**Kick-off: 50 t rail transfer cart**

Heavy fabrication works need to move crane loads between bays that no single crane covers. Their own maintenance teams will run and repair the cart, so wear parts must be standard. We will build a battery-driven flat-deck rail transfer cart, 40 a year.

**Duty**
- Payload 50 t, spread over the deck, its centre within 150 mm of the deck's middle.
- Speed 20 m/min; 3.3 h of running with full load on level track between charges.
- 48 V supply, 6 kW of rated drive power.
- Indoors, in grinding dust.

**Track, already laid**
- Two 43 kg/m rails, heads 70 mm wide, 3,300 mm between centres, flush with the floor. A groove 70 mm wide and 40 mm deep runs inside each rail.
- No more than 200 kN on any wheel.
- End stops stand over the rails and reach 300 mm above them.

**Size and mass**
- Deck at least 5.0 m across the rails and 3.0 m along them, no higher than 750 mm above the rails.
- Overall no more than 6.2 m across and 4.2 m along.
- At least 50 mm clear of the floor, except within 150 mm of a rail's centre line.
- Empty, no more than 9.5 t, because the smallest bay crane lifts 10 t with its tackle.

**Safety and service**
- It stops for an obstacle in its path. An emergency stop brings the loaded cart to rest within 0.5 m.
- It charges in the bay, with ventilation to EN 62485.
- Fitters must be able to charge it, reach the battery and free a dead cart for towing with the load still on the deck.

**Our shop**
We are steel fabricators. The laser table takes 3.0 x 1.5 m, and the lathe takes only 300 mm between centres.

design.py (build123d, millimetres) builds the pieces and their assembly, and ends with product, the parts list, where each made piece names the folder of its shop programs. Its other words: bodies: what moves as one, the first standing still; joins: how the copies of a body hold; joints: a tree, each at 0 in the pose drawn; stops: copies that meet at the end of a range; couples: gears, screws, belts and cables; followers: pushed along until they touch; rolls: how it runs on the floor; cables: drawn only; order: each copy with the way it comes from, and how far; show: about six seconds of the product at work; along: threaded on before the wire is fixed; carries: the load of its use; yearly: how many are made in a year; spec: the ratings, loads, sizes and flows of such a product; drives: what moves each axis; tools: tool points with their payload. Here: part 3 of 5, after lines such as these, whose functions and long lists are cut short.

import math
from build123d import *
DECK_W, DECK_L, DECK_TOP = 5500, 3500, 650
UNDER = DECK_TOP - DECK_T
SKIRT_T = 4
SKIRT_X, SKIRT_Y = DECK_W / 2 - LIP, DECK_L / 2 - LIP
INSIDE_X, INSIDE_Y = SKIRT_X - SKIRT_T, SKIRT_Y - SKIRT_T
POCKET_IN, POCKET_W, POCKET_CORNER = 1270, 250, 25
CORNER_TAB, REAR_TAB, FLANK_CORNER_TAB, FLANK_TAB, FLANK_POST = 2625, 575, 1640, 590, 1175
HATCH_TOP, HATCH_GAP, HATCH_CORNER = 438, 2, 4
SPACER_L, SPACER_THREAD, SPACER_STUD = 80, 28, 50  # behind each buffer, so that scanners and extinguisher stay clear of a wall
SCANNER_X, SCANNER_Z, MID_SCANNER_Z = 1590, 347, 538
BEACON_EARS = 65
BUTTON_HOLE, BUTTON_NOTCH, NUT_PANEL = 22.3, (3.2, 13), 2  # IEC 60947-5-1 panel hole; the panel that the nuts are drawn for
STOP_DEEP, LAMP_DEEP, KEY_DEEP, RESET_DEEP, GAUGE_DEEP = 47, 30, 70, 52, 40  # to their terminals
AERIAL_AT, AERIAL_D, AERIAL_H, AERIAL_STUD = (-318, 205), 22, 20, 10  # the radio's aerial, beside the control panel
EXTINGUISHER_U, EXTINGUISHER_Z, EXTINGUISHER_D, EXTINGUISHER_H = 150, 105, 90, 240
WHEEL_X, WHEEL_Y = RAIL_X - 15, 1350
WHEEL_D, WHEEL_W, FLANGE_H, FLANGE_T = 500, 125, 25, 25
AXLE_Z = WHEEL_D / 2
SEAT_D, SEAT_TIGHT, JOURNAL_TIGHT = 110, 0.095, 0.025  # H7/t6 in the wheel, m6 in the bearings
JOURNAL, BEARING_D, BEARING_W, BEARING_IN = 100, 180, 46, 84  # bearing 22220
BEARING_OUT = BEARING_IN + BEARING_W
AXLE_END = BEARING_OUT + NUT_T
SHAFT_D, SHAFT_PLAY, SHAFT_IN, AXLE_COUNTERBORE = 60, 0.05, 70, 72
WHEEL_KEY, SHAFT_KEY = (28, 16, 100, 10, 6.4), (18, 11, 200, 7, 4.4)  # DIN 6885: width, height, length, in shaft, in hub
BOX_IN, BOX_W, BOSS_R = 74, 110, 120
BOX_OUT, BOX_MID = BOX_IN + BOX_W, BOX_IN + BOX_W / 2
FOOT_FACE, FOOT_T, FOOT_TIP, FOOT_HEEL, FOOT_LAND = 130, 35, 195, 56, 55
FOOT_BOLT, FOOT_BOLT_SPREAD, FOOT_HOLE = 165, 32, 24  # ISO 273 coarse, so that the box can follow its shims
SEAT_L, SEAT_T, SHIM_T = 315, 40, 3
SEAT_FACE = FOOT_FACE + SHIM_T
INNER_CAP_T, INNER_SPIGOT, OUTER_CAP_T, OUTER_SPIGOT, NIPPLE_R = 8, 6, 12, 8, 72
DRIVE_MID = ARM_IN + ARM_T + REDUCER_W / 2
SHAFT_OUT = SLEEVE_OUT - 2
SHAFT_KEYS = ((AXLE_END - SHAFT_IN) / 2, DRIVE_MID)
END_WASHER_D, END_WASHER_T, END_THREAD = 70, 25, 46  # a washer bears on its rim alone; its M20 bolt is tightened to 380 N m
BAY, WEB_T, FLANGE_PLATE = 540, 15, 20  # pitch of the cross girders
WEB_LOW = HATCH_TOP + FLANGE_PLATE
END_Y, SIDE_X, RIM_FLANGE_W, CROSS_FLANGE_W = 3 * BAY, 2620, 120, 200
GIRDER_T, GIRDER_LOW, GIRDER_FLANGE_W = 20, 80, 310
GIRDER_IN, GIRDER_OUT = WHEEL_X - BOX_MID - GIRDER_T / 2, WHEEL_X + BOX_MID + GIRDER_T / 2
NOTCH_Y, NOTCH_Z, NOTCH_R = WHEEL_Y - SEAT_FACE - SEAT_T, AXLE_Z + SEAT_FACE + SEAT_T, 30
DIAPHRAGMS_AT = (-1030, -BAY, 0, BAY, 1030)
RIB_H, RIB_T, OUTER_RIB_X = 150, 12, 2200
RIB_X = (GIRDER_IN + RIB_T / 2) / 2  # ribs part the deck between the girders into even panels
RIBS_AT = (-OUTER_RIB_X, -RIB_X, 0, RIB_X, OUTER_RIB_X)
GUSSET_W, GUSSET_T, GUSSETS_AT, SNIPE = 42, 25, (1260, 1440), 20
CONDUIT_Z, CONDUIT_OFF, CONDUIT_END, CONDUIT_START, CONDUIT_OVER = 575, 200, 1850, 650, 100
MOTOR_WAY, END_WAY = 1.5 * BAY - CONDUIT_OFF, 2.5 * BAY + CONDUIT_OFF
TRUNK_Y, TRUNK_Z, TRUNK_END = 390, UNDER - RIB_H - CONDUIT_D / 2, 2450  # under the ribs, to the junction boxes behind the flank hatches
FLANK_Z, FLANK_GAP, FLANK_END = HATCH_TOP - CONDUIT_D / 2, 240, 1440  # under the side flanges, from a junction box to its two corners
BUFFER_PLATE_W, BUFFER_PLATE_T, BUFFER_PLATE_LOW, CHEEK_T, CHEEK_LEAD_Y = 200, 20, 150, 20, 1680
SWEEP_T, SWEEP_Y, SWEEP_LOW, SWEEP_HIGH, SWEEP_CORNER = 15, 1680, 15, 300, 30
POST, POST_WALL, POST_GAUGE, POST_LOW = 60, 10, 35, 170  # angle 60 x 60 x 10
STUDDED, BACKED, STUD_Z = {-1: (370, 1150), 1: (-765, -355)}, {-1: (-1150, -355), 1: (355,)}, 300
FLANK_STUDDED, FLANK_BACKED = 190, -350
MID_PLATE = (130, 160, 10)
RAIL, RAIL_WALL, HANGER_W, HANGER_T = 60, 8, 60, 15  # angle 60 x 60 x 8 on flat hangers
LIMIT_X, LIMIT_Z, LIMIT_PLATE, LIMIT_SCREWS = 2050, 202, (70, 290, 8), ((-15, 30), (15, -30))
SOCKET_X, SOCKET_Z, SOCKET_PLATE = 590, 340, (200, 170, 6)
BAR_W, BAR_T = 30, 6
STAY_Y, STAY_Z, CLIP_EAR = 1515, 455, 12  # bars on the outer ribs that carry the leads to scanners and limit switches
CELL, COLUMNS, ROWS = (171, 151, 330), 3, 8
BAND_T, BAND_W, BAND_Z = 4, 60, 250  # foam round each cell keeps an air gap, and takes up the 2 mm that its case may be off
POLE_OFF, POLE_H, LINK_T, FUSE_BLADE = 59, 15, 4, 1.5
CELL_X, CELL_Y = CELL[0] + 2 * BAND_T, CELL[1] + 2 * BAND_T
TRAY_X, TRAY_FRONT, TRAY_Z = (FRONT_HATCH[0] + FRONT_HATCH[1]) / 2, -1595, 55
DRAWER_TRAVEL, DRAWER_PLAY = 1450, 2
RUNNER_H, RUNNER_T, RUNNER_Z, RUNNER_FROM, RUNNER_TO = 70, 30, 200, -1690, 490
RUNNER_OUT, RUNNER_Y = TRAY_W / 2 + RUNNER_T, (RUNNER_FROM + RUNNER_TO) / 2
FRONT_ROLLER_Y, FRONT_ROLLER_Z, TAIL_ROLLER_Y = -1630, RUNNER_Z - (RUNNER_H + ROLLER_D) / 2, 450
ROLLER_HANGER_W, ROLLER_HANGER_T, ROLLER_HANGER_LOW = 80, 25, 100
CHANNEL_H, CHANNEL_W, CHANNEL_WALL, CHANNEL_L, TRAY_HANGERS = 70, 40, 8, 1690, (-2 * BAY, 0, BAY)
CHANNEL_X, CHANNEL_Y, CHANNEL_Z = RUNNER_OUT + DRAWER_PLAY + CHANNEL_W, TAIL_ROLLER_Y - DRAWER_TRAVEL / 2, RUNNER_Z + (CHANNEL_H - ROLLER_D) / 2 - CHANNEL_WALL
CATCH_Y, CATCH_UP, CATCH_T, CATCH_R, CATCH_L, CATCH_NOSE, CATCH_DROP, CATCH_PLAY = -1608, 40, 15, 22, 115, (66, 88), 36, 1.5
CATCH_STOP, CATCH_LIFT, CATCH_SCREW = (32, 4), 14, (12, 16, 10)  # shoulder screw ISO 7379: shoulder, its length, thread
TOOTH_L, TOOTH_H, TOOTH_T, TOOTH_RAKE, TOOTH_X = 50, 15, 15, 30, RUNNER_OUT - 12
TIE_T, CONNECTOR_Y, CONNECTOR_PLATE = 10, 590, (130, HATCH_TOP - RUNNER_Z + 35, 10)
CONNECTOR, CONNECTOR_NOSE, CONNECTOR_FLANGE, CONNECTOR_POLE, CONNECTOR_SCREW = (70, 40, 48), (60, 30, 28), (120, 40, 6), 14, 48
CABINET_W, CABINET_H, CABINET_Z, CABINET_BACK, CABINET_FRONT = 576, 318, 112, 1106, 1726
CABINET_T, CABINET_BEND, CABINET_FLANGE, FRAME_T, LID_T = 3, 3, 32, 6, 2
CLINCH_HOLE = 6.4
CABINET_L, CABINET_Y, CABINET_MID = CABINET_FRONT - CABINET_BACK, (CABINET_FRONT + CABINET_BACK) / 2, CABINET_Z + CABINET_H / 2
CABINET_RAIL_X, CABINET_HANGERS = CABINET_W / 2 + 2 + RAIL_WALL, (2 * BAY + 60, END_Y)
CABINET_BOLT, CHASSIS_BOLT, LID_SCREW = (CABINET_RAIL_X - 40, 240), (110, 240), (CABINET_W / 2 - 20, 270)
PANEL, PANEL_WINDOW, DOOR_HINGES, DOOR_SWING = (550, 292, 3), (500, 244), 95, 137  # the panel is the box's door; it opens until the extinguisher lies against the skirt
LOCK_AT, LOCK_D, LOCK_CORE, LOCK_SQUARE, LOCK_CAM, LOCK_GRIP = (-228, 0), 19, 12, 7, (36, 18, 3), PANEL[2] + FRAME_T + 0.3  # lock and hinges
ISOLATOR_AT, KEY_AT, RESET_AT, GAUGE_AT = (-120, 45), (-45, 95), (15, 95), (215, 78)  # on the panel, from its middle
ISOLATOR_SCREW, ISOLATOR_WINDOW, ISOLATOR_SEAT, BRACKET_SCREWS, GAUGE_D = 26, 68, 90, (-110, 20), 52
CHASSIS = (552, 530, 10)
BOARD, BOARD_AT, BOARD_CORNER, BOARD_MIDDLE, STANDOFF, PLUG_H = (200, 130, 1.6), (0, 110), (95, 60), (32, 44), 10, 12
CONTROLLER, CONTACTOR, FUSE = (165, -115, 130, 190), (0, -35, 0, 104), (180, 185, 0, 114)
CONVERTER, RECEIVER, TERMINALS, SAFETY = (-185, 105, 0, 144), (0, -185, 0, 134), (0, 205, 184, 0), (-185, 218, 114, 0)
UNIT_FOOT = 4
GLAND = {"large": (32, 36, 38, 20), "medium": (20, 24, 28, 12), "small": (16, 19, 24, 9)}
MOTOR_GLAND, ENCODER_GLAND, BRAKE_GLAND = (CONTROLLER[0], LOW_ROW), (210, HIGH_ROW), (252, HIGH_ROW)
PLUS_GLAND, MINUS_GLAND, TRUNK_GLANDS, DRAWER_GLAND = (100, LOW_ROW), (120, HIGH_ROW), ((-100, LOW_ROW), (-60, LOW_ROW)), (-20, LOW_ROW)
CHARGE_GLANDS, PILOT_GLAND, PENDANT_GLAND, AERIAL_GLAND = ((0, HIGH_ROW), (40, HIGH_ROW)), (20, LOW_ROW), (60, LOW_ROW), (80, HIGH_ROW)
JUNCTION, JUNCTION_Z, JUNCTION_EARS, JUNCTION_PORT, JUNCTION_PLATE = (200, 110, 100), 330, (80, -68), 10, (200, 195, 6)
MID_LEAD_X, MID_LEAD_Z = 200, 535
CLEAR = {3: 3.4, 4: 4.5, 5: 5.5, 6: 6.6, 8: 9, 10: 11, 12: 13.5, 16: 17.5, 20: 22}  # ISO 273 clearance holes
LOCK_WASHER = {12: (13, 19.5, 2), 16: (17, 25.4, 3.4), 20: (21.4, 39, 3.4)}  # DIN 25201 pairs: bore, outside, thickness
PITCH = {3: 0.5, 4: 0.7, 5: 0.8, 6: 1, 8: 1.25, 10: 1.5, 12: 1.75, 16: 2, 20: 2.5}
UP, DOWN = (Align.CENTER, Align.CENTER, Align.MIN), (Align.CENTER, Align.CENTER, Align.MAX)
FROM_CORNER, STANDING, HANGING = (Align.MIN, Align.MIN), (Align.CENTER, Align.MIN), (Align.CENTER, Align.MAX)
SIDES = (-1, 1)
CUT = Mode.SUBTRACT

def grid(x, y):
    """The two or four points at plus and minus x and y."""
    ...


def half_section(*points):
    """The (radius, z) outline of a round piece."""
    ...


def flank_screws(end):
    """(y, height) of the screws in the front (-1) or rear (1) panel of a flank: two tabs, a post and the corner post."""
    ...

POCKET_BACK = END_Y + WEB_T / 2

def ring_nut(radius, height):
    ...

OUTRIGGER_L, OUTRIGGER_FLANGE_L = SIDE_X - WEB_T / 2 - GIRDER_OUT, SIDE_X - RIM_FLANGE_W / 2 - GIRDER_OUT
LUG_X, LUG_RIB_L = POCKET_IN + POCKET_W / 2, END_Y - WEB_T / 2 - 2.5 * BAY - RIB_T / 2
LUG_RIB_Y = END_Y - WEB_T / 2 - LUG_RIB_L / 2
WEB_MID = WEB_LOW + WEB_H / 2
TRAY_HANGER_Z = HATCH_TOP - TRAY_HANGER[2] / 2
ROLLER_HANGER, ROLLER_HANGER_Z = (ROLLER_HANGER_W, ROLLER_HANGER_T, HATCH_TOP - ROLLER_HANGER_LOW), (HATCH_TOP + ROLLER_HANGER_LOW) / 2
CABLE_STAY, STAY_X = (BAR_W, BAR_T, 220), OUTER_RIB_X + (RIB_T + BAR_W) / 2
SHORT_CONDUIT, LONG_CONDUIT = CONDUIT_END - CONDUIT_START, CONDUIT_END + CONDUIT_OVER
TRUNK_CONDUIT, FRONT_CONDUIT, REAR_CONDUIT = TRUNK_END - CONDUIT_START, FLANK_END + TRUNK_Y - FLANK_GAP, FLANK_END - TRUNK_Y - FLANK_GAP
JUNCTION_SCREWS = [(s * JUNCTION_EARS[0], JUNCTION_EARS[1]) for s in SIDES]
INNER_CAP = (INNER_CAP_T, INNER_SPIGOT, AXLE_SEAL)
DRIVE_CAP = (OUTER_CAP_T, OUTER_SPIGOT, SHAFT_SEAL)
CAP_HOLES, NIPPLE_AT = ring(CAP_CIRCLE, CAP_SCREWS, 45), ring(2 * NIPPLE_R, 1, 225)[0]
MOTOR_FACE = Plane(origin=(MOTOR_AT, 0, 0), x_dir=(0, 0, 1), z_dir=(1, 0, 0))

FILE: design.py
def make_drawer_catch():
    """Turns about z, with its finger grip toward +x. Both faces of its nose are arcs about the pivot, so a tooth cannot lift it. The stop screw's head, in its window,
    keeps the nose off the runner, and lets it rise so little that it always falls back."""
    near, far = CATCH_NOSE
    with BuildPart() as catch:
        with BuildSketch():
            Circle(far)
            Circle(near, mode=CUT)
            Rectangle(far, CATCH_DROP, align=(Align.MIN, Align.MAX), mode=Mode.INTERSECT)
            with Locations(((far - CATCH_R - 2) / 2, 0)):
                SlotCenterToCenter(far - CATCH_R - 2, 2 * CATCH_R)
            with Locations(((near + CATCH_L - CATCH_R / 2) / 2, CATCH_R / 2)):
                SlotCenterToCenter(CATCH_L - CATCH_R / 2 - near, CATCH_R)
            Circle(CATCH_SCREW[0] / 2, mode=CUT)
            with Locations((CATCH_STOP[0], 0)):
                Circle(5 + CATCH_STOP[1], mode=CUT)
        extrude(amount=CATCH_T)
    return catch.part


def make_catch_tooth():
    """Its tip is over x = 0, and its ramp lifts the catch."""
    with BuildPart() as tooth:
        with BuildSketch():
            Polygon((0, TOOTH_H), (TOOTH_H * math.tan(math.radians(TOOTH_RAKE)), 0), (TOOTH_L, 0), (TOOTH_L, 3), (TOOTH_L / 5, TOOTH_H), align=None)
        extrude(amount=TOOTH_T / 2, both=True)
    return tooth.part


CATCH_SCREW_THREAD = 16


def make_catch_screw():
    """Its shoulder seats on z = 0."""
    d, length, thread = CATCH_SCREW
    with BuildPart() as screw:
        revolve(half_section((0, 0), (d / 2 - 0.02, 0), (d / 2 - 0.02, length), (9, length), (9, length + 8), (0, length + 8)), Axis.Z)
        revolve(shank(thread, CATCH_SCREW_THREAD), Axis.Z)
        with BuildSketch(Plane.XY.offset(length + 8)):
            RegularPolygon(3, 6, major_radius=False)
        extrude(amount=-5, mode=CUT)
    return screw.part


def cell_plan():
    with BuildSketch() as plan:
        Rectangle(*CELL[:2])
        chamfer(plan.vertices(), 4)
    return plan.sketch


def make_cell():
    with BuildPart() as cell:
        extrude(cell_plan(), amount=CELL[2])
        with Locations((0, 0, CELL[2])):
            Cylinder(16, 6, align=UP)  # relief valve
            with Locations(*grid(POLE_OFF, 0)):
                Cylinder(11, POLE_H, align=UP)
                Cylinder(4, POLE_H, align=UP, mode=CUT)
    return cell.part


def make_cell_band():
    with BuildPart() as band:
        with BuildSketch():
            RectangleRounded(CELL_X, CELL_Y, 2.5 * BAND_T)
            add(cell_plan(), mode=CUT)
        extrude(amount=BAND_W / 2, both=True)
    return band.part


SHORT_LINK = CELL_X - 2 * POLE_OFF


def cell_link(span, thickness=LINK_T):
    with BuildPart() as link:
        with BuildSketch():
            SlotCenterToCenter(span, 24)
            with Locations(*grid(span / 2, 0)):
                Circle(CLEAR[8] / 2, mode=CUT)
        extrude(amount=thickness)
    return link.part


def make_battery_fuse():
    """ANL pattern; it takes the place of one link."""
    blade = cell_link(SHORT_LINK, FUSE_BLADE)
    with BuildPart() as fuse:
        add(blade)
        Box(32, 22, 9)
    return fuse.part


def connector_body():
    """Half of the battery's connector, screwed down on z = 0. It floats 2 mm each way on its flange"""
    with BuildPart() as body:
        with BuildSketch():
            RectangleRounded(*CONNECTOR_FLANGE[:2], 4)
            with Locations(*grid(CONNECTOR_SCREW, 0)):
                Circle(CLEAR[6] / 2, mode=CUT)
        extrude(amount=CONNECTOR_FLANGE[2])
        Box(*CONNECTOR, align=UP)
    return body.part


def make_battery_socket():
    """On the drawer, with its live contacts deep in the mouth. It bridges the plug's short pilot pins, which part after 6 of the poles' 24 mm."""
    body, (width, height, length) = connector_body(), CONNECTOR_NOSE
    with BuildPart() as socket:
        add(body)
        with Locations((0, 0, CONNECTOR[2])):
            Box(width + 1, height + 1, length, align=DOWN, mode=CUT)
    return socket.part


def make_battery_plug():
    body = connector_body()
    with BuildPart() as plug:
        add(body)
        with Locations((0, 0, CONNECTOR[2])):
            Box(*CONNECTOR_NOSE, align=UP)
        chamfer(plug.edges().group_by(Axis.Z)[-1], 5)  # lead-in
    return plug.part


LUG_END, LUG_AXIS = 42, 7


def make_cable_lug():
    with BuildPart() as lug:
        with BuildSketch():
            with Locations((0, -10)):
                RectangleRounded(20, 32, 6, align=STANDING)
            Circle(CLEAR[8] / 2, mode=CUT)
        extrude(amount=LINK_T)
        with Locations(Location((0, LUG_END, LUG_AXIS), (90, 0, 0))):
            Cylinder(6.5, 24, align=UP)
    return lug.part


# ================================================================ Control box
LID_HOLES = [*grid(*LID_SCREW), *grid(LID_SCREW[0], 0)]
GLANDS = {"large": [(s * MOTOR_GLAND[0], MOTOR_GLAND[1]) for s in SIDES],
          "medium": [PLUS_GLAND, MINUS_GLAND, *TRUNK_GLANDS],
          "small": [*[(s * x, z) for x, z in (ENCODER_GLAND, BRAKE_GLAND) for s in SIDES], *CHARGE_GLANDS, PILOT_GLAND, PENDANT_GLAND, DRAWER_GLAND, AERIAL_GLAND]}
CONTROLLERS = [(s * CONTROLLER[0], *CONTROLLER[1:]) for s in SIDES]


def unit_holes(*units):
    return [(x + a, y + b) for x, y, across, along in units for a, b in grid(across / 2, along / 2)]


UNIT_HOLES = unit_holes(*CONTROLLERS, CONTACTOR, FUSE, CONVERTER, RECEIVER, TERMINALS, SAFETY)
CABINET_BOLTS = grid(*CABINET_BOLT)
BOARD_HOLES = [*grid(*BOARD_CORNER), *grid(*BOARD_MIDDLE)]
STANDOFFS = [(BOARD_AT[0] + x, BOARD_AT[1] + y) for x, y in BOARD_HOLES]
CHASSIS_TAPS = [*[(*at, 5) for at in UNIT_HOLES], *[(*at, 3) for at in STANDOFFS], *[(*at, 6) for at in CABINET_BOLTS + grid(*CHASSIS_BOLT)]]
BRACKET_HOLES = [(EXTINGUISHER_U, up) for up in BRACKET_SCREWS]


def make_cabinet_body():
    t, r = CABINET_T, CABINET_BEND
    with BuildPart() as body:
        with BuildSketch(Plane.XZ):
            RectangleRounded(CABINET_W, CABINET_H, r + t, align=STANDING)
            with Locations((0, t)):
                RectangleRounded(CABINET_W - 2 * t, CABINET_H - 2 * t, r, align=STANDING, mode=CUT)
                Rectangle(CABINET_W - 2 * CABINET_FLANGE, CABINET_H, align=STANDING, mode=CUT)
        extrude(amount=CABINET_L / 2, both=True)
        with Locations(*CABINET_BOLTS, *grid(*CHASSIS_BOLT)):
            Cylinder(CLEAR[6] / 2, t, align=UP, mode=CUT)
        with Locations((0, 0, CABINET_H)), Locations(*LID_HOLES):
            Cylinder(CLINCH_HOLE / 2, t, align=DOWN, mode=CUT)
    return body.part


def make_cabinet_back():
    with BuildPart() as back:
        with BuildSketch():
            RectangleRounded(CABINET_W, CABINET_H, CABINET_BEND + CABINET_T)
            for size, places in GLANDS.items():
                with Locations(*[(x, z - CABINET_MID) for x, z in places]):
                    Circle(GLAND[size][0] / 2 + 0.25, mode=CUT)
        extrude(amount=-CABINET_T)
    return back.part


def make_cabinet_frame():
    """The isolator sits on a tongue of the frame, so that its heavy cables stay still when the door opens."""
    with BuildPart() as frame:
        with BuildSketch():
            RectangleRounded(CABINET_W, CABINET_H, CABINET_BEND + CABINET_T)
            RectangleRounded(*PANEL_WINDOW, 6, mode=CUT)
            with Locations((ISOLATOR_AT[0], ISOLATOR_AT[1] - ISOLATOR_SEAT / 2)):
                RectangleRounded(ISOLATOR_SEAT, PANEL[1] / 2, 10, align=STANDING)
            with Locations(ISOLATOR_AT):
                Circle(BUTTON_HOLE / 2, mode=CUT)
                with Locations(*grid(0, ISOLATOR_SCREW)):
                    Circle(CLEAR[5] / 2, mode=CUT)
        extrude(amount=FRAME_T)
    return frame.part


def make_cabinet_lid():
    with BuildPart() as lid:
        with BuildSketch():
            RectangleRounded(CABINET_W - 8, CABINET_L + 2 * CABINET_T, 4)
            with Locations(*LID_HOLES):
                Circle(CLEAR[5] / 2, mode=CUT)
        extrude(amount=LID_T)
    return lid.part

def make_control_panel():
    with BuildPart() as panel:
        with BuildSketch():
            RectangleRounded(*PANEL[:2], 5)
            with Locations(ISOLATOR_AT):
                Circle(ISOLATOR_WINDOW / 2, mode=CUT)
            with Locations(LOCK_AT):
                Circle(LOCK_D / 2 + 0.15, mode=CUT)
            with Locations(KEY_AT, RESET_AT):
                Circle(BUTTON_HOLE / 2, mode=CUT)
                Rectangle(*BUTTON_NOTCH, align=STANDING, mode=CUT)
            with Locations(GAUGE_AT):
                Circle(GAUGE_D / 2 + 0.25, mode=CUT)
            with Locations(*BRACKET_HOLES):
                Circle(CLINCH_HOLE / 2, mode=CUT)
        extrude(amount=-PANEL[2])
    return panel.part


def make_door_lock_body():
    with BuildPart() as body:
        Cylinder(LOCK_D / 2 + 2, 3, align=UP)
        chamfer(body.edges().group_by(Axis.Z)[-1], 1.5)
        Cylinder(LOCK_D / 2, LOCK_GRIP, align=DOWN)
        Cylinder(LOCK_CORE / 2 + 0.05, 2 * LOCK_GRIP, mode=CUT)
        with Locations((0, 0, 1)):
            Cylinder(LOCK_CORE / 2 + 1.1, 2, align=UP, mode=CUT)
    return body.part


def make_door_lock_core():
    with BuildPart() as core:
        revolve(half_section((0, -LOCK_GRIP), (LOCK_CORE / 2, -LOCK_GRIP), (LOCK_CORE / 2, 1), (LOCK_CORE / 2 + 1, 1), (LOCK_CORE / 2 + 1, 3), (0, 3)), Axis.Z)
        with Locations((0, 0, 3)):
            Box(2, 8, 8, align=DOWN, mode=CUT)  # keyhole
        with Locations((0, 0, -LOCK_GRIP)):
            Box(LOCK_SQUARE, LOCK_SQUARE, LOCK_CAM[2] - 0.2, align=DOWN)
            Cylinder(2, 7, mode=CUT)  # M4 for the cam
    return core.part


def make_door_lock_cam():
    """Reaches toward -x, behind the box's frame."""
    reach, width, thickness = LOCK_CAM
    with BuildPart() as cam:
        with BuildSketch(Plane.XY.offset(-LOCK_GRIP)):
            with Locations((width / 2, 0)):
                RectangleRounded(reach + width / 2, width, 6, align=(Align.MAX, Align.CENTER))
        extrude(amount=-thickness)
        chamfer(cam.edges().group_by(Axis.Z)[-1], 1.2)  # lead-in
        Box(LOCK_SQUARE, LOCK_SQUARE, 2 * LOCK_GRIP, align=DOWN, mode=CUT)
    return cam.part


def make_chassis_plate():
    """Carries the switchgear and spreads the controllers' heat into the box."""
    with BuildPart() as plate:
        with BuildSketch():
            RectangleRounded(*CHASSIS[:2], 10)
            for x, y, thread in CHASSIS_TAPS:
                with Locations((x, y)):
                    Circle(thread / 2, mode=CUT)
        extrude(amount=-CHASSIS[2])
    return plate.part


def make_interlock_board():
    with BuildPart() as board:
        with BuildSketch():
            Rectangle(*BOARD[:2])
            with Locations(*BOARD_HOLES):
                Circle(1.6, mode=CUT)
        extrude(amount=BOARD[2])
    return board.part


def switchgear(unit, foot, case, posts):
    """A bought unit on a drilled foot, with terminal posts (x, y, diameter, height) on top of its case."""
    with BuildPart() as piece:
        with BuildSketch():
            RectangleRounded(*foot, 4)
            with Locations(*grid(unit[2] / 2, unit[3] / 2)):
                Circle(CLEAR[5] / 2, mode=CUT)
        extrude(amount=UNIT_FOOT)
        Box(*case, align=UP)
        chamfer(piece.edges().group_by(Axis.Z)[-1], 3)
        for x, y, d, height in posts:
            with Locations((x, y, case[2])):
                Cylinder(d / 2, height, align=UP)
    return piece.part


CONTROLLER_CASE, CONTACTOR_CASE, FUSE_CASE = (150, 172, 70), (70, 86, 90), (120, 96, 35)
CONVERTER_CASE, RECEIVER_CASE, TERMINALS_CASE, SAFETY_CASE = (100, 126, 45), (90, 116, 50), (166, 42, 42), (100, 45, 110)
CONTROLLER_POSTS = {"motor": (0, -52, 40, 16), "encoder": (45, 0, 16, 12), "signal": (-45, 0, 22, 12), "plus": (-35, 58, 16, 20), "minus": (35, 58, 16, 20),
                    "speed": (0, 20, 14, 10), "bus": (50, -45, 14, 10)}
CONTACTOR_POSTS = {"in": (0, 24, 16, 20), "out": (0, -6, 16, 20), "coil": (0, -32, 10, 8), "mirror": (-22, -32, 10, 8)}
FUSE_POSTS = {"in": (-42, -35, 16, 20), "isolator": (-8, -35, 16, 20), "battery": (20, -35, 16, 20), "drive": (46, -35, 16, 20), "charge": (30, 31, 12, 16), "control": (-48, 10, 9, 12)}
CONVERTER_POSTS = {"plus": (-25, -48, 9, 8), "minus": (0, -48, 9, 8), "gauge": (-35, 20, 9, 8), "out": (25, 48, 12, 8)}
RECEIVER_POSTS = {"out": (-25, 40, 16, 10), "aerial": (25, 40, 8, 10)}
TERMINALS_POSTS = {name: (-72 + 18 * k, 0, 14, 3) for k, name in enumerate(("chain", "left", "right", "drawer", "board", "pilot", "pendant", "key", "speed"))}
SAFETY_POSTS = {name: (-40 + 20 * k, 0, 12, 5) for k, name in enumerate(("reset", "mirror", "checks", "board", "chain"))}


def make_motor_controller():
    return switchgear(CONTROLLER, (150, 210), CONTROLLER_CASE, CONTROLLER_POSTS.values())


def make_main_contactor():
    return switchgear(CONTACTOR, (70, 120), CONTACTOR_CASE, CONTACTOR_POSTS.values())


def make_fuse_block():
    return switchgear(FUSE, (130, 130), FUSE_CASE, FUSE_POSTS.values())


def make_converter():
    return switchgear(CONVERTER, (100, 160), CONVERTER_CASE, CONVERTER_POSTS.values())


def make_radio_receiver():
    return switchgear(RECEIVER, (90, 150), RECEIVER_CASE, RECEIVER_POSTS.values())


def make_terminal_row():
    return switchgear(TERMINALS, (200, 42), TERMINALS_CASE, TERMINALS_POSTS.values())


def make_safety_relay():
    return switchgear(SAFETY, (130, 45), SAFETY_CASE, SAFETY_POSTS.values())


def make_aerial():
    with BuildPart() as aerial:
        Cone(AERIAL_D / 2, AERIAL_D / 2 - 2, AERIAL_H, align=UP)
        fillet(aerial.edges().group_by(Axis.Z)[-1], 6)
        Cylinder(AERIAL_STUD / 2, 12, align=DOWN)
    return aerial.part


ISOLATOR_DEEP, ISOLATOR_STUD = 78, 18


def make_isolator_body():
    with BuildPart() as body:
        with BuildSketch(Plane.XY.offset(-FRAME_T)):
            RectangleRounded(70, 70, 12)
        extrude(amount=-52)
        Cylinder(10.5, FRAME_T, align=DOWN)
        with Locations((0, 0, -ISOLATOR_DEEP)), Locations(*grid(ISOLATOR_STUD, 0)):
            Cylinder(8, 22, align=UP)
        with Locations(*grid(0, ISOLATOR_SCREW)):
            Cylinder(2.5, FRAME_T + 11, align=DOWN, mode=CUT)
        Cylinder(5.05, 15, align=DOWN, mode=CUT)
    return body.part


def make_isolator_knob():
    with BuildPart() as knob:
        Cylinder(19, 6, align=UP)
        with BuildSketch(Plane.XY.offset(6)):
            SlotOverall(44, 14, rotation=90)
        extrude(amount=14)
        Cylinder(5, 15, align=DOWN)
    return knob.part


def make_key_switch_head():
    with BuildPart() as head:
        revolve(half_section((0, -2), (8, -2), (8, -16), (11, -16), (11, 0), (15, 0), (15, 7.5), (13.5, 9), (9.65, 9), (9.65, 2), (0, 2)), Axis.Z)
        with Locations((0, 11.5)):
            Box(3, 2.4, 1.6, align=DOWN)  # lug for the hole's notch
        with Locations((0, -10, -12)):
            Box(4.1, 6, 4, align=DOWN, mode=CUT)  # keys the contact block
    return head.part


def make_key_switch_lock():
    with BuildPart() as lock:
        with Locations((0, 0, 2)):
            Cylinder(9.5, 8.5, align=UP)
            chamfer(lock.edges().group_by(Axis.Z)[-1], 0.6)
            Box(2, 8, 28, align=UP)
        with BuildSketch(Plane.YZ):
            with Locations((0, 32)):
                RectangleRounded(24, 20, 7)
            with Locations((0, 37)):
                Circle(2.5, mode=CUT)
        extrude(amount=1, both=True)
    return lock.part


def make_key_switch_nut():
    return ring_nut(14.3, 5)


def make_key_switch_contacts():
    with BuildPart() as block:
        with Locations((0, 0, -12)):
            Box(30, 34, 8, align=DOWN)
            Cylinder(11.05, 4, align=DOWN, mode=CUT)
            with Locations((0, -10)):
                Box(4, 4, 4, align=DOWN)
        with Locations((0, 0, -KEY_DEEP)):
            with GridLocations(10, 0, 3, 1):  # two tiers of three blocks
                Box(9.8, 40, KEY_DEEP - 20, align=UP)
            with GridLocations(10, 30, 3, 2):
                Cylinder(3.3, 3, align=UP, mode=CUT)
    return block.part


def make_reset_barrel():
    with BuildPart() as barrel:
        revolve(half_section((0, -18), (11, -18), (11, 0), (14.75, 0), (14.75, 8.8), (12.55, 11), (11.4, 11), (11.4, 1), (0, 1)), Axis.Z)
        with Locations((0, 11)):
            Box(3, 2.4, 1.6, align=DOWN)  # lug for the hole's notch
    return barrel.part


def make_reset_button():
    with BuildPart() as button:
        with Locations((0, 0, 11)):
            Cylinder(11.25, 6, align=DOWN)
        fillet(button.edges().group_by(Axis.Z)[-1], 0.8)
    return button.part


def make_reset_contacts():
    with BuildPart() as block:
        with Locations((0, 0, -14)):
            Box(30, 40, 10, align=DOWN)
            Cylinder(11.05, 4, align=DOWN, mode=CUT)
        with Locations((0, 0, -RESET_DEEP)):
            Box(9.6, 38, RESET_DEEP - 24, align=UP)
            with GridLocations(0, 28, 1, 2):
                Cylinder(3.3, 3, align=UP, mode=CUT)
    return block.part


def make_battery_gauge():
    r = GAUGE_D / 2
    with BuildPart() as gauge:
        revolve(half_section((0, -GAUGE_DEEP), (r - 1, -GAUGE_DEEP), (r, 1 - GAUGE_DEEP), (r, 0), (r + 3, 0), (r + 3, 3), (r + 1, 5), (r - 3, 5), (r - 4, 3), (0, 3)), Axis.Z)
    return gauge.part


def cable_gland(thread, flats, height, cable):
    with BuildPart() as gland:
        with BuildSketch():
            RegularPolygon(flats / 2, 6, major_radius=False)
        extrude(amount=height - 8)
        with Locations((0, 0, height - 8)):
            Cone(flats / 2 - 0.5, cable / 2 + 2, 8, align=UP)
        Cylinder(thread / 2, 10, align=DOWN)
        Cylinder(cable / 2 + 0.2, 3 * height, mode=CUT)
    return gland.part


def make_junction_box():
    """Its lid looks at a flank hatch. It has four glands in each end, and one for the trunk cable underneath."""
    width, height, depth = JUNCTION
    with BuildPart() as box:
        with BuildSketch():
            RectangleRounded(width, height, 8)
        extrude(amount=depth)
        with BuildSketch(Plane.XY.offset(depth - 15)):  # the lid's seam
            RectangleRounded(width, height, 8)
            RectangleRounded(width - 2, height - 2, 7, mode=CUT)
        extrude(amount=1, mode=CUT)
        with Locations((0, 0, depth)), Locations(*grid(width / 2 - 10, height / 2 - 10)):  # its captive screws
            Cylinder(4, 3, align=DOWN, mode=CUT)
        with BuildSketch():
            with Locations(*JUNCTION_SCREWS):
                RectangleRounded(22, 30, 4)
                Circle(CLEAR[6] / 2, mode=CUT)
        extrude(amount=5)
        with Locations(*[Location((0, up, depth / 2 + out), (0, 90, 0)) for up, out in grid(JUNCTION_PORT, JUNCTION_PORT)]):
            Cylinder(7.5, width + 40)
        with Locations(Location((0, -height / 2, depth / 2), (90, 0, 0))):
            Cylinder(12, 24, align=UP)
    return box.part


def make_beacon_base():
    with BuildPart() as base:
        with BuildSketch():
            SlotCenterToCenter(2 * BEACON_EARS, 22)
            with Locations(*grid(BEACON_EARS, 0)):
                Circle(CLEAR[6] / 2, mode=CUT)
        extrude(amount=5)
        Cylinder(52, 50, align=UP)
    return base.part


def make_beacon_lens():
    with BuildPart() as lens:
        with Locations((0, 0, 50)):
            Cone(48, 43, 115, align=UP)
        fillet(lens.edges().group_by(Axis.Z)[-1], 16)
    return lens.part


def make_limit_switch():
    """EN 50041 body with its head and roller lever pointing down."""
    with BuildPart() as switch:
        Box(42, 76, 38, align=UP)
        with Locations((0, -52, 4)):
            Box(32, 30, 30, align=UP)
        with Locations(Location((0, 56, 19), (90, 0, 0))):
            Cylinder(9, 20, align=UP)  # gland
        with Locations((0, -55, 34)):
            Cylinder(7, 10, align=UP)
        with BuildSketch(Plane.XY.offset(40)):
            with Locations((0, -88)):
                SlotCenterToCenter(66, 12, rotation=90)
        extrude(amount=4)
        with Locations((0, -121, 44)):
            Cylinder(11, 8, align=UP)  # roller
        with Locations(*LIMIT_SCREWS):
            Cylinder(CLEAR[5] / 2, 38, align=UP, mode=CUT)
    return switch.part


def make_charging_socket():
    with BuildPart() as socket:
        with BuildSketch():
            RectangleRounded(102, 40, 6)
            with Locations(*grid(42, 0)):
                Circle(CLEAR[6] / 2, mode=CUT)
        extrude(amount=5)
        Box(60, 34, 55, align=UP)
        with Locations((-14, 0, 55), (14, 0, 55)):
            Box(22, 22, 35, align=DOWN, mode=CUT)
    return socket.part


def make_pendant_socket():
    with BuildPart() as socket:
        revolve(half_section((0, -22), (10, -22), (10, 0), (15, 0), (15, 3), (12, 3), (12, 18), (8, 18), (8, 6), (0, 6)), Axis.Z)
    return socket.part


# ================================================================ Screws and washers; a screw bears on z = 0 and points to -z


def shank(d, length):
    return half_section((0, -length), (0.44 * d, -length), (d / 2, 0.06 * d - length), (d / 2, 0), (0, 0))


def hex_bolt(d, length):
    flats, height = {6: (10, 4), 8: (13, 5.3), 10: (16, 6.4), 12: (18, 7.5), 16: (24, 10), 20: (30, 12.5)}[d]  # ISO 4017
    with BuildPart() as bolt:
        with BuildSketch():
            RegularPolygon(flats / 2, 6, major_radius=False)
        extrude(amount=height)
        revolve(shank(d, length), Axis.Z)
    return bolt.part


def flange_bolt(d, length):
    flats, height, flange, edge = {6: (10, 6.6, 14.2, 1.1), 8: (13, 8.1, 18, 1.2), 10: (15, 9.2, 22.3, 1.5)}[d]  # DIN 6921
    with BuildPart() as bolt:
        with BuildSketch():
            RegularPolygon(flats / 2, 6, major_radius=False)
        extrude(amount=height)
        Cylinder(flange / 2, edge, align=UP)
        revolve(shank(d, length), Axis.Z)
    return bolt.part


def socket_screw(d, length, button=False):
    head, height, key = ({3: (5.7, 1.65, 2), 4: (7.6, 2.2, 2.5), 5: (9.5, 2.75, 3)} if button  # ISO 7380
                         else {3: (5.5, 3, 2.5), 5: (8.5, 5, 4), 6: (10, 6, 5), 12: (18, 12, 10)})[d]  # ISO 4762
    crown = [(head / 2, 0.15 * height), (0.42 * head, 0.6 * height), (0.7 * key, height)] if button else [(head / 2, height)]
    with BuildPart() as screw:
        revolve(half_section((0, 0), (head / 2, 0), *crown, (0, height)), Axis.Z)
        revolve(shank(d, length), Axis.Z)
        with BuildSketch(Plane.XY.offset(height)):
            RegularPolygon(key / 2, 6, major_radius=False)
        extrude(amount=-0.55 * height, mode=CUT)
    return screw.part


def plain_washer(bore, outside, thickness):
    with BuildPart() as washer:
        Cylinder(outside / 2, thickness, align=UP)
        Cylinder(bore / 2, thickness, align=UP, mode=CUT)
    return washer.part


def lock_washer(d):
    return plain_washer(*LOCK_WASHER[d])


def hex_nut(d, flats, height, insert=0):
    """Stands on z = 0; insert: the height of the collar round a nylon ring."""
    with BuildPart() as nut:
        with BuildSketch():
            RegularPolygon(flats / 2, 6, major_radius=False)
        extrude(amount=height)
        Cylinder(0.45 * flats, height + insert, align=UP)
        Cylinder(d / 2, height + insert, align=UP, mode=CUT)
    return nut.part


def make_weld_stud():
    """Its flange is welded on at z = 0."""
    with BuildPart() as stud:
        Cylinder(4.5, 1, align=UP)
        chamfer(stud.edges().group_by(Axis.Z)[-1], 0.25)
        Cylinder(4 - 0.33 * PITCH[8], 2, align=UP)
        with Locations((0, 0, 2)):
            Cylinder(4, 18, align=UP)
        chamfer(stud.edges().group_by(Axis.Z)[-1], 0.6 * PITCH[8])
    return stud.part


def make_stud_nut():
    with BuildPart() as nut:
        with BuildSketch():
            RegularPolygon(6.5, 6, major_radius=False)
        extrude(amount=8)
        Cylinder(17.9 / 2, 1.2, align=UP)
        Cylinder(4, 8, align=UP, mode=CUT)
    return nut.part


def make_spacer_stud():
    """Holds a buffer's spacer to the buffer plate."""
    with BuildPart() as stud:
        Cylinder(8, SPACER_STUD, align=DOWN)
        chamfer(stud.edges().filter_by(GeomType.CIRCLE), 1)
    return stud.part


def make_clinch_nut():
    """Its shank is pressed into the sheet under z = 0."""
    with BuildPart() as nut:
        revolve(half_section((2.5, -0.9), (CLINCH_HOLE / 2, -0.9), (CLINCH_HOLE / 2, 0), (4.35, 0), (4.35, 2), (2.5, 2)), Axis.Z)
    return nut.part


def make_standoff():
    with BuildPart() as standoff:
        with BuildSketch():
            RegularPolygon(2.75, 6, major_radius=False, rotation=30)
        extrude(amount=STANDOFF)
        Cylinder(1.5, 6, align=DOWN)
        with Locations((0, 0, STANDOFF)):
            Cylinder(1.5, 6, align=DOWN, mode=CUT)
    return standoff.part


# ================================================================ Where every copy stands, what it is joined to, and how it comes in
PLACES, JOINS, ORDER, BODIES, JOINTS, COUPLES, STOPS, FOLLOWERS = {}, [], [], {"frame": []}, [], [], [], []
X, Y, Z = Vector(1, 0, 0), Vector(0, 1, 0), Vector(0, 0, 1)
CORNERS = grid(1, 1)
SIDE_NAME, END_NAME = {-1: "left", 1: "right"}, {-1: "front", 1: "rear"}
OVER = Rot(180, 0, 0)


def place(origin, x_dir=X, z_dir=Z):
    return Plane(origin=origin, x_dir=x_dir, z_dir=z_dir).location


def copies(name, places):
    """Sets copies of a piece down and gives their names."""
    known = PLACES.setdefault(name, [])
    first = len(known) + 1
    known.extend(Pos(0, 0, FLANGE_H) * where for where in places)
    return [f"{name}-{k}" for k in range(first, len(known) + 1)]


def copy(name, where):
    return copies(name, [where])[0]


def join(how, piece, *others):
    JOINS.extend([piece, other, how] for other in others)


def numbers(vector):
    return [round(v, 3) + 0.0 for v in Vector(vector)]


def lifted(at):
    return numbers(Vector(at) + FLANGE_H * Z)


def point(where, *at):
    return (where * Pos(*at)).position


def outward(where):
    return Plane(where).z_dir


def put(names, way=None, travel=0):
    step = {"put": [names] if isinstance(names, str) else list(names)}
    return step if way is None else {**step, "from": numbers(way), "travel": travel}


def put_along(names, *moves):
    return {**put(names), "path": [numbers(move) for move in moves]}


def group(name, steps):
    """Builds something aside; the name that it gives is put like a copy."""
    ORDER.append({"group": name, "steps": steps})
    return "@" + name


def screws(name, face, spots, lift=0, travel=40):
    """Sets screws on a face and gives the step that drives them."""
    return put(copies(name, [face * Pos(x, y, lift) for x, y in spots]), outward(face), travel)


def locked_bolts(name, d, face, spots, lift, travel):
    """Bolts on pairs of wedge-locking washers."""
    return [screws(f"Lock washer M{d}", face, spots, lift, travel), screws(name, face, spots, lift + LOCK_WASHER[d][2], travel)]


def joint(name, on, at, axis, **more):
    JOINTS.append({"name": name, "type": "hinge", "on": on, "moves": name, "at": lifted(at), "axis": numbers(axis), **more})


def hinges(knuckles, side):
    """Pin halves, rings and cap halves; the leaf lies toward -side."""
    return [copies(part, [knuckle * Rot(0, 0, 90 - toward * 45) for knuckle in knuckles]) for part, toward in (("Hinge pin half", side), ("Hinge ring", 0), ("Hinge cap half", -side))]


# The four faces, seen from outside: x to the right, y up, z out of the skirt
TURN = {-1: Rot(0, 0, 180), 1: Location()}
TRAVEL_FACE = {end: TURN[end] * place((0, SKIRT_Y, 0), -X, Y) for end in SIDES}
FLANK_FACE = {side: TURN[side] * place((SKIRT_X, 0, 0), Y, X) for side in SIDES}
ON_EDGE = Rot(0, -90, 0)
BELOW = DECK_TOP

# ---- The frame is welded upside down on its deck, from the middle outward.
# Butt seams are bevelled and welded through, and short seams between pieces that only brush each other are not listed
END_PLATE = {(sx, sy): copy("Deck end plate", Pos(sx * DECK_W / 4, sy * (DECK_L / 2 + BAY) / 2, UNDER)) for sx, sy in CORNERS}
MIDDLE_PLATE = {sx: copy("Deck middle plate", Pos(sx * DECK_W / 4, 0, UNDER)) for sx in SIDES}
join("weld", *MIDDLE_PLATE.values())
for sx, sy in CORNERS:
    join("weld", END_PLATE[sx, sy], MIDDLE_PLATE[sx], *([END_PLATE[1, sy]] if sx < 0 else []))


def deck_over(x, y):
    sx = 1 if x > 0 else -1
    return MIDDLE_PLATE[sx] if abs(y) <= BAY else END_PLATE[sx, 1 if y > 0 else -1]


def hung(name, where):
    """A copy that is welded to the underside of the deck."""
    piece = copy(name, where)
    join("weld", piece, deck_over(where.position.X, where.position.Y))
    return piece


CROSS_AT = [k * BAY for k in range(-2, 3)]
GIRDER_WEBS = {(sx, s, sy): copy("Drive web" if s == sx and sy > 0 else "Girder web", place((sx * WHEEL_X + s * BOX_MID, 0, 0), sy * Y, sy * X)) for sx, s in CORNERS for sy in SIDES}
CROSS_WEBS = {y: hung("Cross web", place((0, y, UNDER), X, -Y)) for y in CROSS_AT}
CROSS_FLANGES = {y: copy("Cross flange", place((0, y, WEB_LOW - FLANGE_PLATE / 2), Y, X)) for y in CROSS_AT}
OUTRIGGERS = {(sx, y): hung("Outrigger web", place((sx * (GIRDER_OUT + OUTRIGGER_L / 2), y, UNDER), sx * X, -sx * Y)) for sx in SIDES for y in CROSS_AT}
END_WEBS = {end: copy("End web", TURN[end] * place((0, END_Y, WEB_MID), Z, X)) for end in SIDES}
END_FLANGES = {end: copy("End flange", TURN[end] * place((0, END_Y, WEB_LOW - FLANGE_PLATE / 2), Y, X)) for end in SIDES}
SIDE_WEBS = {sx: hung("Side web", place((sx * SIDE_X, 0, WEB_MID), Z, Y)) for sx in SIDES}
SIDE_FLANGES = {sx: copy("Side flange", place((sx * SIDE_X, 0, WEB_LOW - FLANGE_PLATE / 2), X, Y)) for sx in SIDES}
GIRDER_FLANGES = {sx: copy("Girder flange", place((sx * WHEEL_X, 0, GIRDER_LOW), Y)) for sx in SIDES}
RIBS = {(x, bay): hung("Deck rib", place((x, (bay + 0.5) * BAY, UNDER), Y, X)) for x in RIBS_AT for bay in range(-3, 3)}
CROSS_RIBS = {(sx, k, bay): hung("Cross rib", place((sx * (k + 0.5) * RIB_X, (bay + 0.5) * BAY, UNDER), X, -Y)) for sx in SIDES for k in (0, 1) for bay in range(-3, 3)}

for (sx, s, sy), web in GIRDER_WEBS.items():
    join("weld", web, END_PLATE[sx, sy], MIDDLE_PLATE[sx], GIRDER_FLANGES[sx], END_WEBS[sy], END_FLANGES[sy], *([GIRDER_WEBS[sx, s, 1]] if sy < 0 else []))
for (x, bay), rib in RIBS.items():
    join("weld", rib, *[END_WEBS[k // 3] if abs(k) == 3 else OUTRIGGERS[1 if x > 0 else -1, k * BAY] if abs(x) > WHEEL_X else CROSS_WEBS[k * BAY] for k in (bay, bay + 1)])
    join("weld", rib, *([deck_over(1, (bay + 0.5) * BAY)] if x == 0 else []))
for sx, end in CORNERS:
    join("weld", hung("Lug rib", place((sx * LUG_X, end * LUG_RIB_Y, UNDER), end * Y, end * X)), END_WEBS[end], CROSS_RIBS[sx, 1, 2 if end > 0 else -3])
for (sx, k, bay), rib in CROSS_RIBS.items():
    join("weld", rib, RIBS[sx * RIB_X, bay], GIRDER_WEBS[sx, -sx, 1 if bay >= 0 else -1] if k else RIBS[0, bay])
for y in CROSS_AT:
    join("weld", CROSS_WEBS[y], CROSS_FLANGES[y], deck_over(1, y), *([END_PLATE[sx, y // BAY] for sx in SIDES] if abs(y) == BAY else []))
for end in SIDES:
    join("weld", END_WEBS[end], END_FLANGES[end], *SIDE_WEBS.values(), END_PLATE[-1, end], END_PLATE[1, end])
for sx in SIDES:
    join("weld", SIDE_FLANGES[sx], SIDE_WEBS[sx], *END_FLANGES.values())
    join("weld", SIDE_WEBS[sx], *[END_PLATE[sx, end] for end in SIDES])
    for y in DIAPHRAGMS_AT:
        diaphragm = hung("Diaphragm", place((sx * WHEEL_X, y, (UNDER + GIRDER_LOW) / 2), X, -Y))
        join("weld", diaphragm, *[GIRDER_WEBS[sx, s, 1 if y > 0 else -1] for s in SIDES])
    for y in CROSS_AT:
        inner, outer = (GIRDER_WEBS[sx, s, 1 if y > 0 else -1] for s in (-sx, sx))
        flange = copy("Outrigger flange", place((sx * (GIRDER_OUT + OUTRIGGER_FLANGE_L / 2), y, WEB_LOW - FLANGE_PLATE / 2), Y, X))
        join("weld", inner, CROSS_WEBS[y], CROSS_FLANGES[y])
        join("weld", OUTRIGGERS[sx, y], outer, SIDE_WEBS[sx], flange, *([END_PLATE[sx, y // BAY]] if abs(y) == BAY else []))
        join("weld", flange, outer, SIDE_FLANGES[sx])


def every(*names):
    return [f"{name}-{k + 1}" for name in names for k in range(len(PLACES[name]))]


FRAME_STEPS = [put(MIDDLE_PLATE[-1]), *[put(plate, -Z, 50) for plate in (MIDDLE_PLATE[1], *END_PLATE.values())], put(every("Diaphragm"), -Z, BELOW),
               *[put([web for key, web in GIRDER_WEBS.items() if key[2] == end], -Z, BELOW) for end in SIDES],
               put(every("Cross web", "Outrigger web"), -Z, BELOW), put(every("Deck rib"), -Z, BELOW), put(every("Cross rib"), -Z, BELOW), put(every("Lug rib"), -Z, BELOW)]
GROMMET_STEPS = []


def conduit_run(name, where, length, aside):
    """A conduit with a grommet in each end; aside is the way round the flange under it."""
    tube = copy(name, where)
    for mouth in (where * OVER, where * Pos(0, 0, length)):
        grommet = copy("Conduit grommet", mouth)
        join("press", grommet, tube)
        GROMMET_STEPS.append(put_along(grommet, 40 * outward(mouth), 60 * (outward(mouth) if aside is None else aside), -BELOW * Z))
    return tube


def lead_grommet(where, travel=20):
    grommet = copy("Lead grommet", where)
    GROMMET_STEPS.append(put_along(grommet, travel * outward(where), -BELOW * Z))
    return grommet


for s in SIDES:  # conduits: one to each motor, one to each junction box, and one from each middle scanner to the lamps' corner
    motor_way = conduit_run("Short conduit", place((s * CONDUIT_START, MOTOR_WAY, CONDUIT_Z), Y, s * X), SHORT_CONDUIT, Y)
    trunk = conduit_run("Trunk conduit", place((s * CONDUIT_START, TRUNK_Y, TRUNK_Z), Y, s * X), TRUNK_CONDUIT, -Y)
    long = conduit_run("Long conduit", TURN[-s] * place((CONDUIT_OVER, END_WAY, CONDUIT_Z), Y, -X), LONG_CONDUIT, s * Y)
    for tube, end in ((motor_way, 1), (trunk, 1), (long, -s)):
        join("weld", tube, GIRDER_WEBS[s, -1, end], GIRDER_WEBS[s, 1, end])
    FRAME_STEPS.append(put([motor_way, trunk, long], s * X, DECK_W // 2 + 200))
FRAME_STEPS += [put(every("Side web"), -Z, BELOW), put(every("End web"), -Z, BELOW),
                put(every("Cross flange", "Outrigger flange", "End flange"), -Z, BELOW), put(every("Side flange", "Girder flange"), -Z, BELOW)]
JUNCTION_FACE = {sx: place((sx * (SIDE_X - JUNCTION[2] / 2), TRUNK_Y, JUNCTION_Z), sx * Y, sx * X) for sx in SIDES}
for sx, face in JUNCTION_FACE.items():  # a junction box serves the two corners of its flank
    join("weld", SIDE_FLANGES[sx], copy("Junction plate", face * Pos(0, HATCH_TOP - JUNCTION_Z)),
         *[conduit_run(name, place((sx * SIDE_X, TRUNK_Y + end * FLANK_GAP, FLANK_Z), X, end * Y), length, -sx * X)
           for end, name, length in ((-1, "Front conduit", FRONT_CONDUIT), (1, "Rear conduit", REAR_CONDUIT))])
FRAME_STEPS.append(put(every("Junction plate", "Front conduit", "Rear conduit"), -Z, BELOW))

FEET = (Location(), place((0, 0, 0), Y, -Z))


def box_place(sx, sy, s):
    """The bearing box on side s of a wheel: z points away from the wheel, and the feet look up and toward the middle of the cart."""
    return place((sx * WHEEL_X + s * BOX_MID, sy * WHEEL_Y, AXLE_Z), Z if s == sy else -sy * Y, s * X)


def seat_places(sx, sy, s):
    return [box_place(sx, sy, s) * foot * Pos(0, SEAT_FACE) * Rot(90, 0, 0) for foot in FEET]


# The seats come tapped from the mill. The eight of an axle line are bolted to one jig beam across the cart while they are welded, last of the heavy seams,
# and its bolts keep their threads clean; shim packs take up what the frame then moves.
for (sx, s, sy), web in GIRDER_WEBS.items():
    seats = copies("Bearing seat", seat_places(sx, sy, s))
    join("weld", web, *seats)
    for y in GUSSETS_AT:
        join("weld", hung("Seat gusset", place((sx * WHEEL_X + s * (BOX_MID + GIRDER_T / 2), sy * y, NOTCH_Z), s * X, -s * Y)), web, seats[s == sy])
FRAME_STEPS += [put(every("Seat gusset"), -Z, BELOW), put(every("Bearing seat"), -Z, BELOW)]

for end, face in TRAVEL_FACE.items():
    cheeks, plates, sweeps, pockets, lugs = [], [], [], [], []
    for sx in SIDES:
        plates.append(copy("Buffer plate", place((sx * WHEEL_X, end * (INSIDE_Y - BUFFER_PLATE_T / 2), 0), sx * X, -sx * Y)))
        join("weld", plates[-1], END_PLATE[sx, end])
        join("press", lead_grommet(place((sx * SCANNER_X, end * (INSIDE_Y - BUFFER_PLATE_T), SCANNER_Z), X, -end * Y)), plates[-1])
        for s in (-sx, sx):
            cheeks.append(copy("Buffer cheek", place((sx * WHEEL_X + s * (BUFFER_PLATE_W - CHEEK_T) / 2, 0, 0), end * Y, end * X)))
            join("weld", cheeks[-1], plates[-1], END_WEBS[end], END_FLANGES[end], END_PLATE[sx, end])
        join("press", lead_grommet(place((sx * (WHEEL_X + BUFFER_PLATE_W / 2), end * CHEEK_LEAD_Y, SCANNER_Z), Y, sx * X)), cheeks[-1])
        sweeps.append(copy("Rail sweep", place((sx * WHEEL_X, end * SWEEP_Y, 0), X, -Y)))
        join("weld", sweeps[-1], *cheeks[-2:])
        recess = face * Pos(-end * sx * (POCKET_IN + POCKET_W / 2), 0, POCKET_BACK - SKIRT_Y)
        pockets.append(hung("Lug pocket", recess * Pos(0, WEB_LOW)))
        lugs.append(hung("Lifting lug", recess * Pos(0, UNDER) * ON_EDGE))
        join("weld", END_WEBS[end], lugs[-1], pockets[-1])
    FRAME_STEPS += [put(cheeks + lugs, end * Y, 250), put(sweeps, -Z, SWEEP_HIGH), put(plates + pockets, end * Y, 250)]
    join("press", lead_grommet(face * Pos(0, MID_SCANNER_Z, -SKIRT_T - MID_PLATE[2]) * OVER), hung("Scanner plate", face * Pos(0, UNDER, -SKIRT_T)))
    join("press", lead_grommet(TURN[end] * place((MID_LEAD_X, END_Y - WEB_T / 2, MID_LEAD_Z), X, -Y), 70), END_WEBS[end])
    join("weld", copy("Limit bracket", TURN[end] * place((LIMIT_X, END_Y, HATCH_TOP), Y, X)), END_FLANGES[end])
    for s in SIDES:
        join("weld", copy("Cable stay", TURN[end] * Pos(s * STAY_X, STAY_Y + BAR_T / 2, STAY_Z)), RIBS[end * s * OUTER_RIB_X, 2 if end > 0 else -3])

SOCKET_FACE = TRAVEL_FACE[1] * Pos(-SOCKET_X, SOCKET_Z, END_Y - SKIRT_Y)
join("weld", copy("Socket plate", SOCKET_FACE * Pos(0, HATCH_TOP - SOCKET_Z)), END_FLANGES[1])
PLUG_PLACE = place((TRAY_X, CONNECTOR_Y, RUNNER_Z), X, -Y)
join("weld", copy("Connector plate", PLUG_PLACE * Pos(0, HATCH_TOP - RUNNER_Z)), CROSS_FLANGES[BAY])
CABLE_BAR_Y = 2 * BAY - CROSS_FLANGE_W / 2
join("weld", copy("Cable bar", place((0, CABLE_BAR_Y, WEB_LOW), X, -Y)), CROSS_FLANGES[2 * BAY])


def behind(face, u):
    """An angle behind the skirt, with its hole at u."""
    return face * Pos(u - POST_GAUGE, UNDER, -SKIRT_T) * Rot(-90, 0, 0)


# Tabs, posts and buffer plates are drilled and tapped after welding, through the holes of the skirt that is clamped on them.
TABS_AT = {-1: (-CORNER_TAB, CORNER_TAB), 1: (-CORNER_TAB, -REAR_TAB, REAR_TAB, CORNER_TAB)}
for end in SIDES:
    join("weld", END_FLANGES[end], *[hung("Skirt tab", behind(TRAVEL_FACE[end], u)) for u in TABS_AT[end]])
    join("weld", END_FLANGES[end], *[hung("Backing post", behind(TRAVEL_FACE[end], u)) for u in STUDDED[end] + BACKED[end]])
for sx in SIDES:
    join("weld", SIDE_FLANGES[sx], *[hung("Backing post", behind(FLANK_FACE[sx], sx * y)) for y in (FLANK_STUDDED, FLANK_BACKED)])
for sx, sy in CORNERS:
    tab, corner_tab, post, _ = (behind(FLANK_FACE[sx], sx * y) for y, _ in flank_screws(sy))
    join("weld", SIDE_FLANGES[sx], hung("Skirt tab", tab), hung("Skirt post", post))
    join("weld", END_FLANGES[sy], hung("Skirt tab", corner_tab))
    hung("Corner post", place((sx * INSIDE_X, sy * INSIDE_Y, UNDER), -sx * X if sx == sy else -sy * Y))

CHANNELS = {s: place((TRAY_X + s * CHANNEL_X, CHANNEL_Y, CHANNEL_Z), Z, -s * Y) for s in SIDES}
for s in SIDES:  # rails for the battery drawer and the control box
    rail = copy("Tray rail", CHANNELS[s])
    for y in TRAY_HANGERS:
        join("weld", copy("Tray hanger", place((TRAY_X + s * (CHANNEL_X + HANGER_T / 2), y, TRAY_HANGER_Z), Y)), rail, CROSS_FLANGES[y])
    join("weld", copy("Roller hanger", place((TRAY_X + s * (RUNNER_OUT + DRAWER_PLAY + ROLLER_HANGER_T / 2), FRONT_ROLLER_Y, ROLLER_HANGER_Z), Y)), END_FLANGES[-1])
    rail = copy("Cabinet rail", place((s * CABINET_RAIL_X, CABINET_Y, CABINET_Z - RAIL_WALL), -s * X, s * Y))
    for y, flange in zip(CABINET_HANGERS, (CROSS_FLANGES[2 * BAY], END_FLANGES[1])):
        join("weld", copy("Cabinet hanger", place((s * (CABINET_RAIL_X + HANGER_T / 2), y, (HATCH_TOP + CABINET_Z) / 2), Y)), rail, flange)
FRAME_STEPS += [put(every("Scanner plate", "Limit bracket", "Socket plate", "Connector plate", "Cable bar", "Cable stay", "Tray hanger", "Roller hanger", "Cabinet hanger"), -Z, BELOW),
                put(every("Skirt tab", "Skirt post", "Backing post", "Corner post"), -Z, BELOW), put(every("Tray rail", "Cabinet rail"), -Z, 300)]
STEPS = FRAME_STEPS + GROMMET_STEPS


# ---- Wheel units
def key_place(shaft_place, key, shaft, middle):
    return shaft_place * place((shaft / 2 - key[3], 0, middle), Z, X)


def sealed_cap(name, cap_name, seal_name, sizes, where):
    """A cap with its lip seal pressed in."""
    _, spigot, (_, _, width) = sizes
    cover, seal = copy(cap_name, where), copy(seal_name, where * Pos(0, 0, width - spigot) * OVER)
    join("press", seal, cover)
    return group(name, [put(cover), put(seal, -outward(where), 30)])

def shaft_end(face, travel):
    return [screws("End washer", face, [(0, 0)], 0, travel), *locked_bolts("Shaft bolt", 20, face, [(0, 0)], END_WASHER_T, travel)]


def wheel_unit(sx, sy):
    name, driven = f"{END_NAME[sy]} {SIDE_NAME[sx]} wheel", sy > 0
    hub, out = place((sx * WHEEL_X, sy * WHEEL_Y, AXLE_Z), Z, sx * X), sx * X
    axle, wheel = copy("Driven axle" if driven else "Idler axle", hub), copy("Driven wheel" if driven else "Idler wheel", hub)
    spacer = copy("Wheel spacer", hub * Pos(0, 0, WHEEL_W / 2))
    join("press", wheel, axle)
    turning, steps, closing = [axle, wheel, spacer], [put(axle)], []
    if driven:
        turning.append(copy("Wheel key", key_place(hub, WHEEL_KEY, SEAT_D, 0)))
        steps.append(put(turning[-1], Z, 30))
    steps += [put(wheel, out, 2 * AXLE_END), put(spacer, out, AXLE_END)]
    for s in SIDES:
        box, side = box_place(sx, sy, s), f"{name}, {'outer' if s == sx else 'inner'}"
        inner, outer = box * Pos(0, 0, -BOX_W / 2) * FEET[1], box * Pos(0, 0, BOX_W / 2)
        bearing = box * Pos(0, 0, BEARING_IN + BEARING_W / 2 - BOX_MID)
        rings = [copy("Bearing outer ring", bearing), copy("Bearing inner ring", bearing)]
        nut = copy("Axle nut", box * Pos(0, 0, BEARING_OUT - BOX_MID))
        join("press", rings[1], axle)
        turning += [rings[1], nut]
        shim, distance = ([put(copy(part, box * Pos(0, 0, z - BOX_MID)), s * X, BOX_W + 10)] if s != sx else []
                          for part, z in (("Locating ring", BOX_IN + INNER_SPIGOT), ("Bearing spacer", BEARING_OUT)))
        filled = group(f"{side} box", [put(copy("Bearing box", box)), put(sealed_cap(f"{side} seal cap", "Inner cap", "Axle seal", INNER_CAP, inner), -s * X, 40),
                                       screws("Cap bolt", inner, CAP_HOLES, INNER_CAP_T), *shim, put(rings, s * X, BOX_W + 10)])
        steps += [put(filled, s * X, AXLE_END), put(nut, s * X, BOX_W)]
        cover = sealed_cap(f"{side} drive cap", "Drive cap", "Shaft seal", DRIVE_CAP, outer) if driven and s == sx else copy("Outer cap", outer)
        nipple = copy("Grease nipple", outer * Pos(*NIPPLE_AT, OUTER_CAP_T) * Rot(0, 0, 270 if s == sy else 180))  # looks toward the cart's end
        closing += [*distance, put(cover, s * X, SHAFT_OUT), put(nipple, s * X, 40), screws("Cap bolt", outer, CAP_HOLES, OUTER_CAP_T)]
    if driven:
        shaft, keys = copy("Drive shaft", hub), copies("Shaft key", [key_place(hub, SHAFT_KEY, SHAFT_D, z) for z in SHAFT_KEYS])
        collar, fixing = copy("Shaft spacer", hub * Pos(0, 0, AXLE_END)), shaft_end(hub * OVER * Pos(0, 0, SHAFT_IN), 2 * AXLE_END)
        turning += [shaft, *keys, collar, *[c for step in fixing for c in step["put"]]]
        steps += [put(group(f"{name} shaft", [put(shaft), put(keys[0], Z, 30)]), out, 2 * AXLE_END), *fixing, put(collar, out, SHAFT_OUT)]
        closing.append(put(keys[1], Z, 300))
    BODIES[name] = turning
    joint(name, "frame", hub.position, X)
    seats = [seat for s in SIDES for seat in seat_places(sx, sy, s)]
    packs = copies("Shim pack", [seat * Pos(0, 0, SHIM_T / 2) * turn for seat in seats for turn in (Location(), OVER)])
    STEPS.extend([put(packs, -Z, BELOW), put(group(name + " unit", steps + closing), -Z, BELOW)])
    for seat in seats:
        STEPS.extend(locked_bolts("Foot bolt", 20, seat, [(-FOOT_BOLT, k * FOOT_BOLT_SPREAD) for k in SIDES], SHIM_T + FOOT_T, 80))
    return name, wheel


WHEELS = {corner: wheel_unit(*corner) for corner in CORNERS}


# ---- Drives: each hangs on its shaft and leans on its torque pin. The pin's foot is left free to slide until the wheel is aligned and the drive is on, and is then tightened.
def motor_place(sx):
    return place((sx * (WHEEL_X + DRIVE_MID), WHEEL_Y, AXLE_Z), -Y, X) * MOTOR_FACE.location
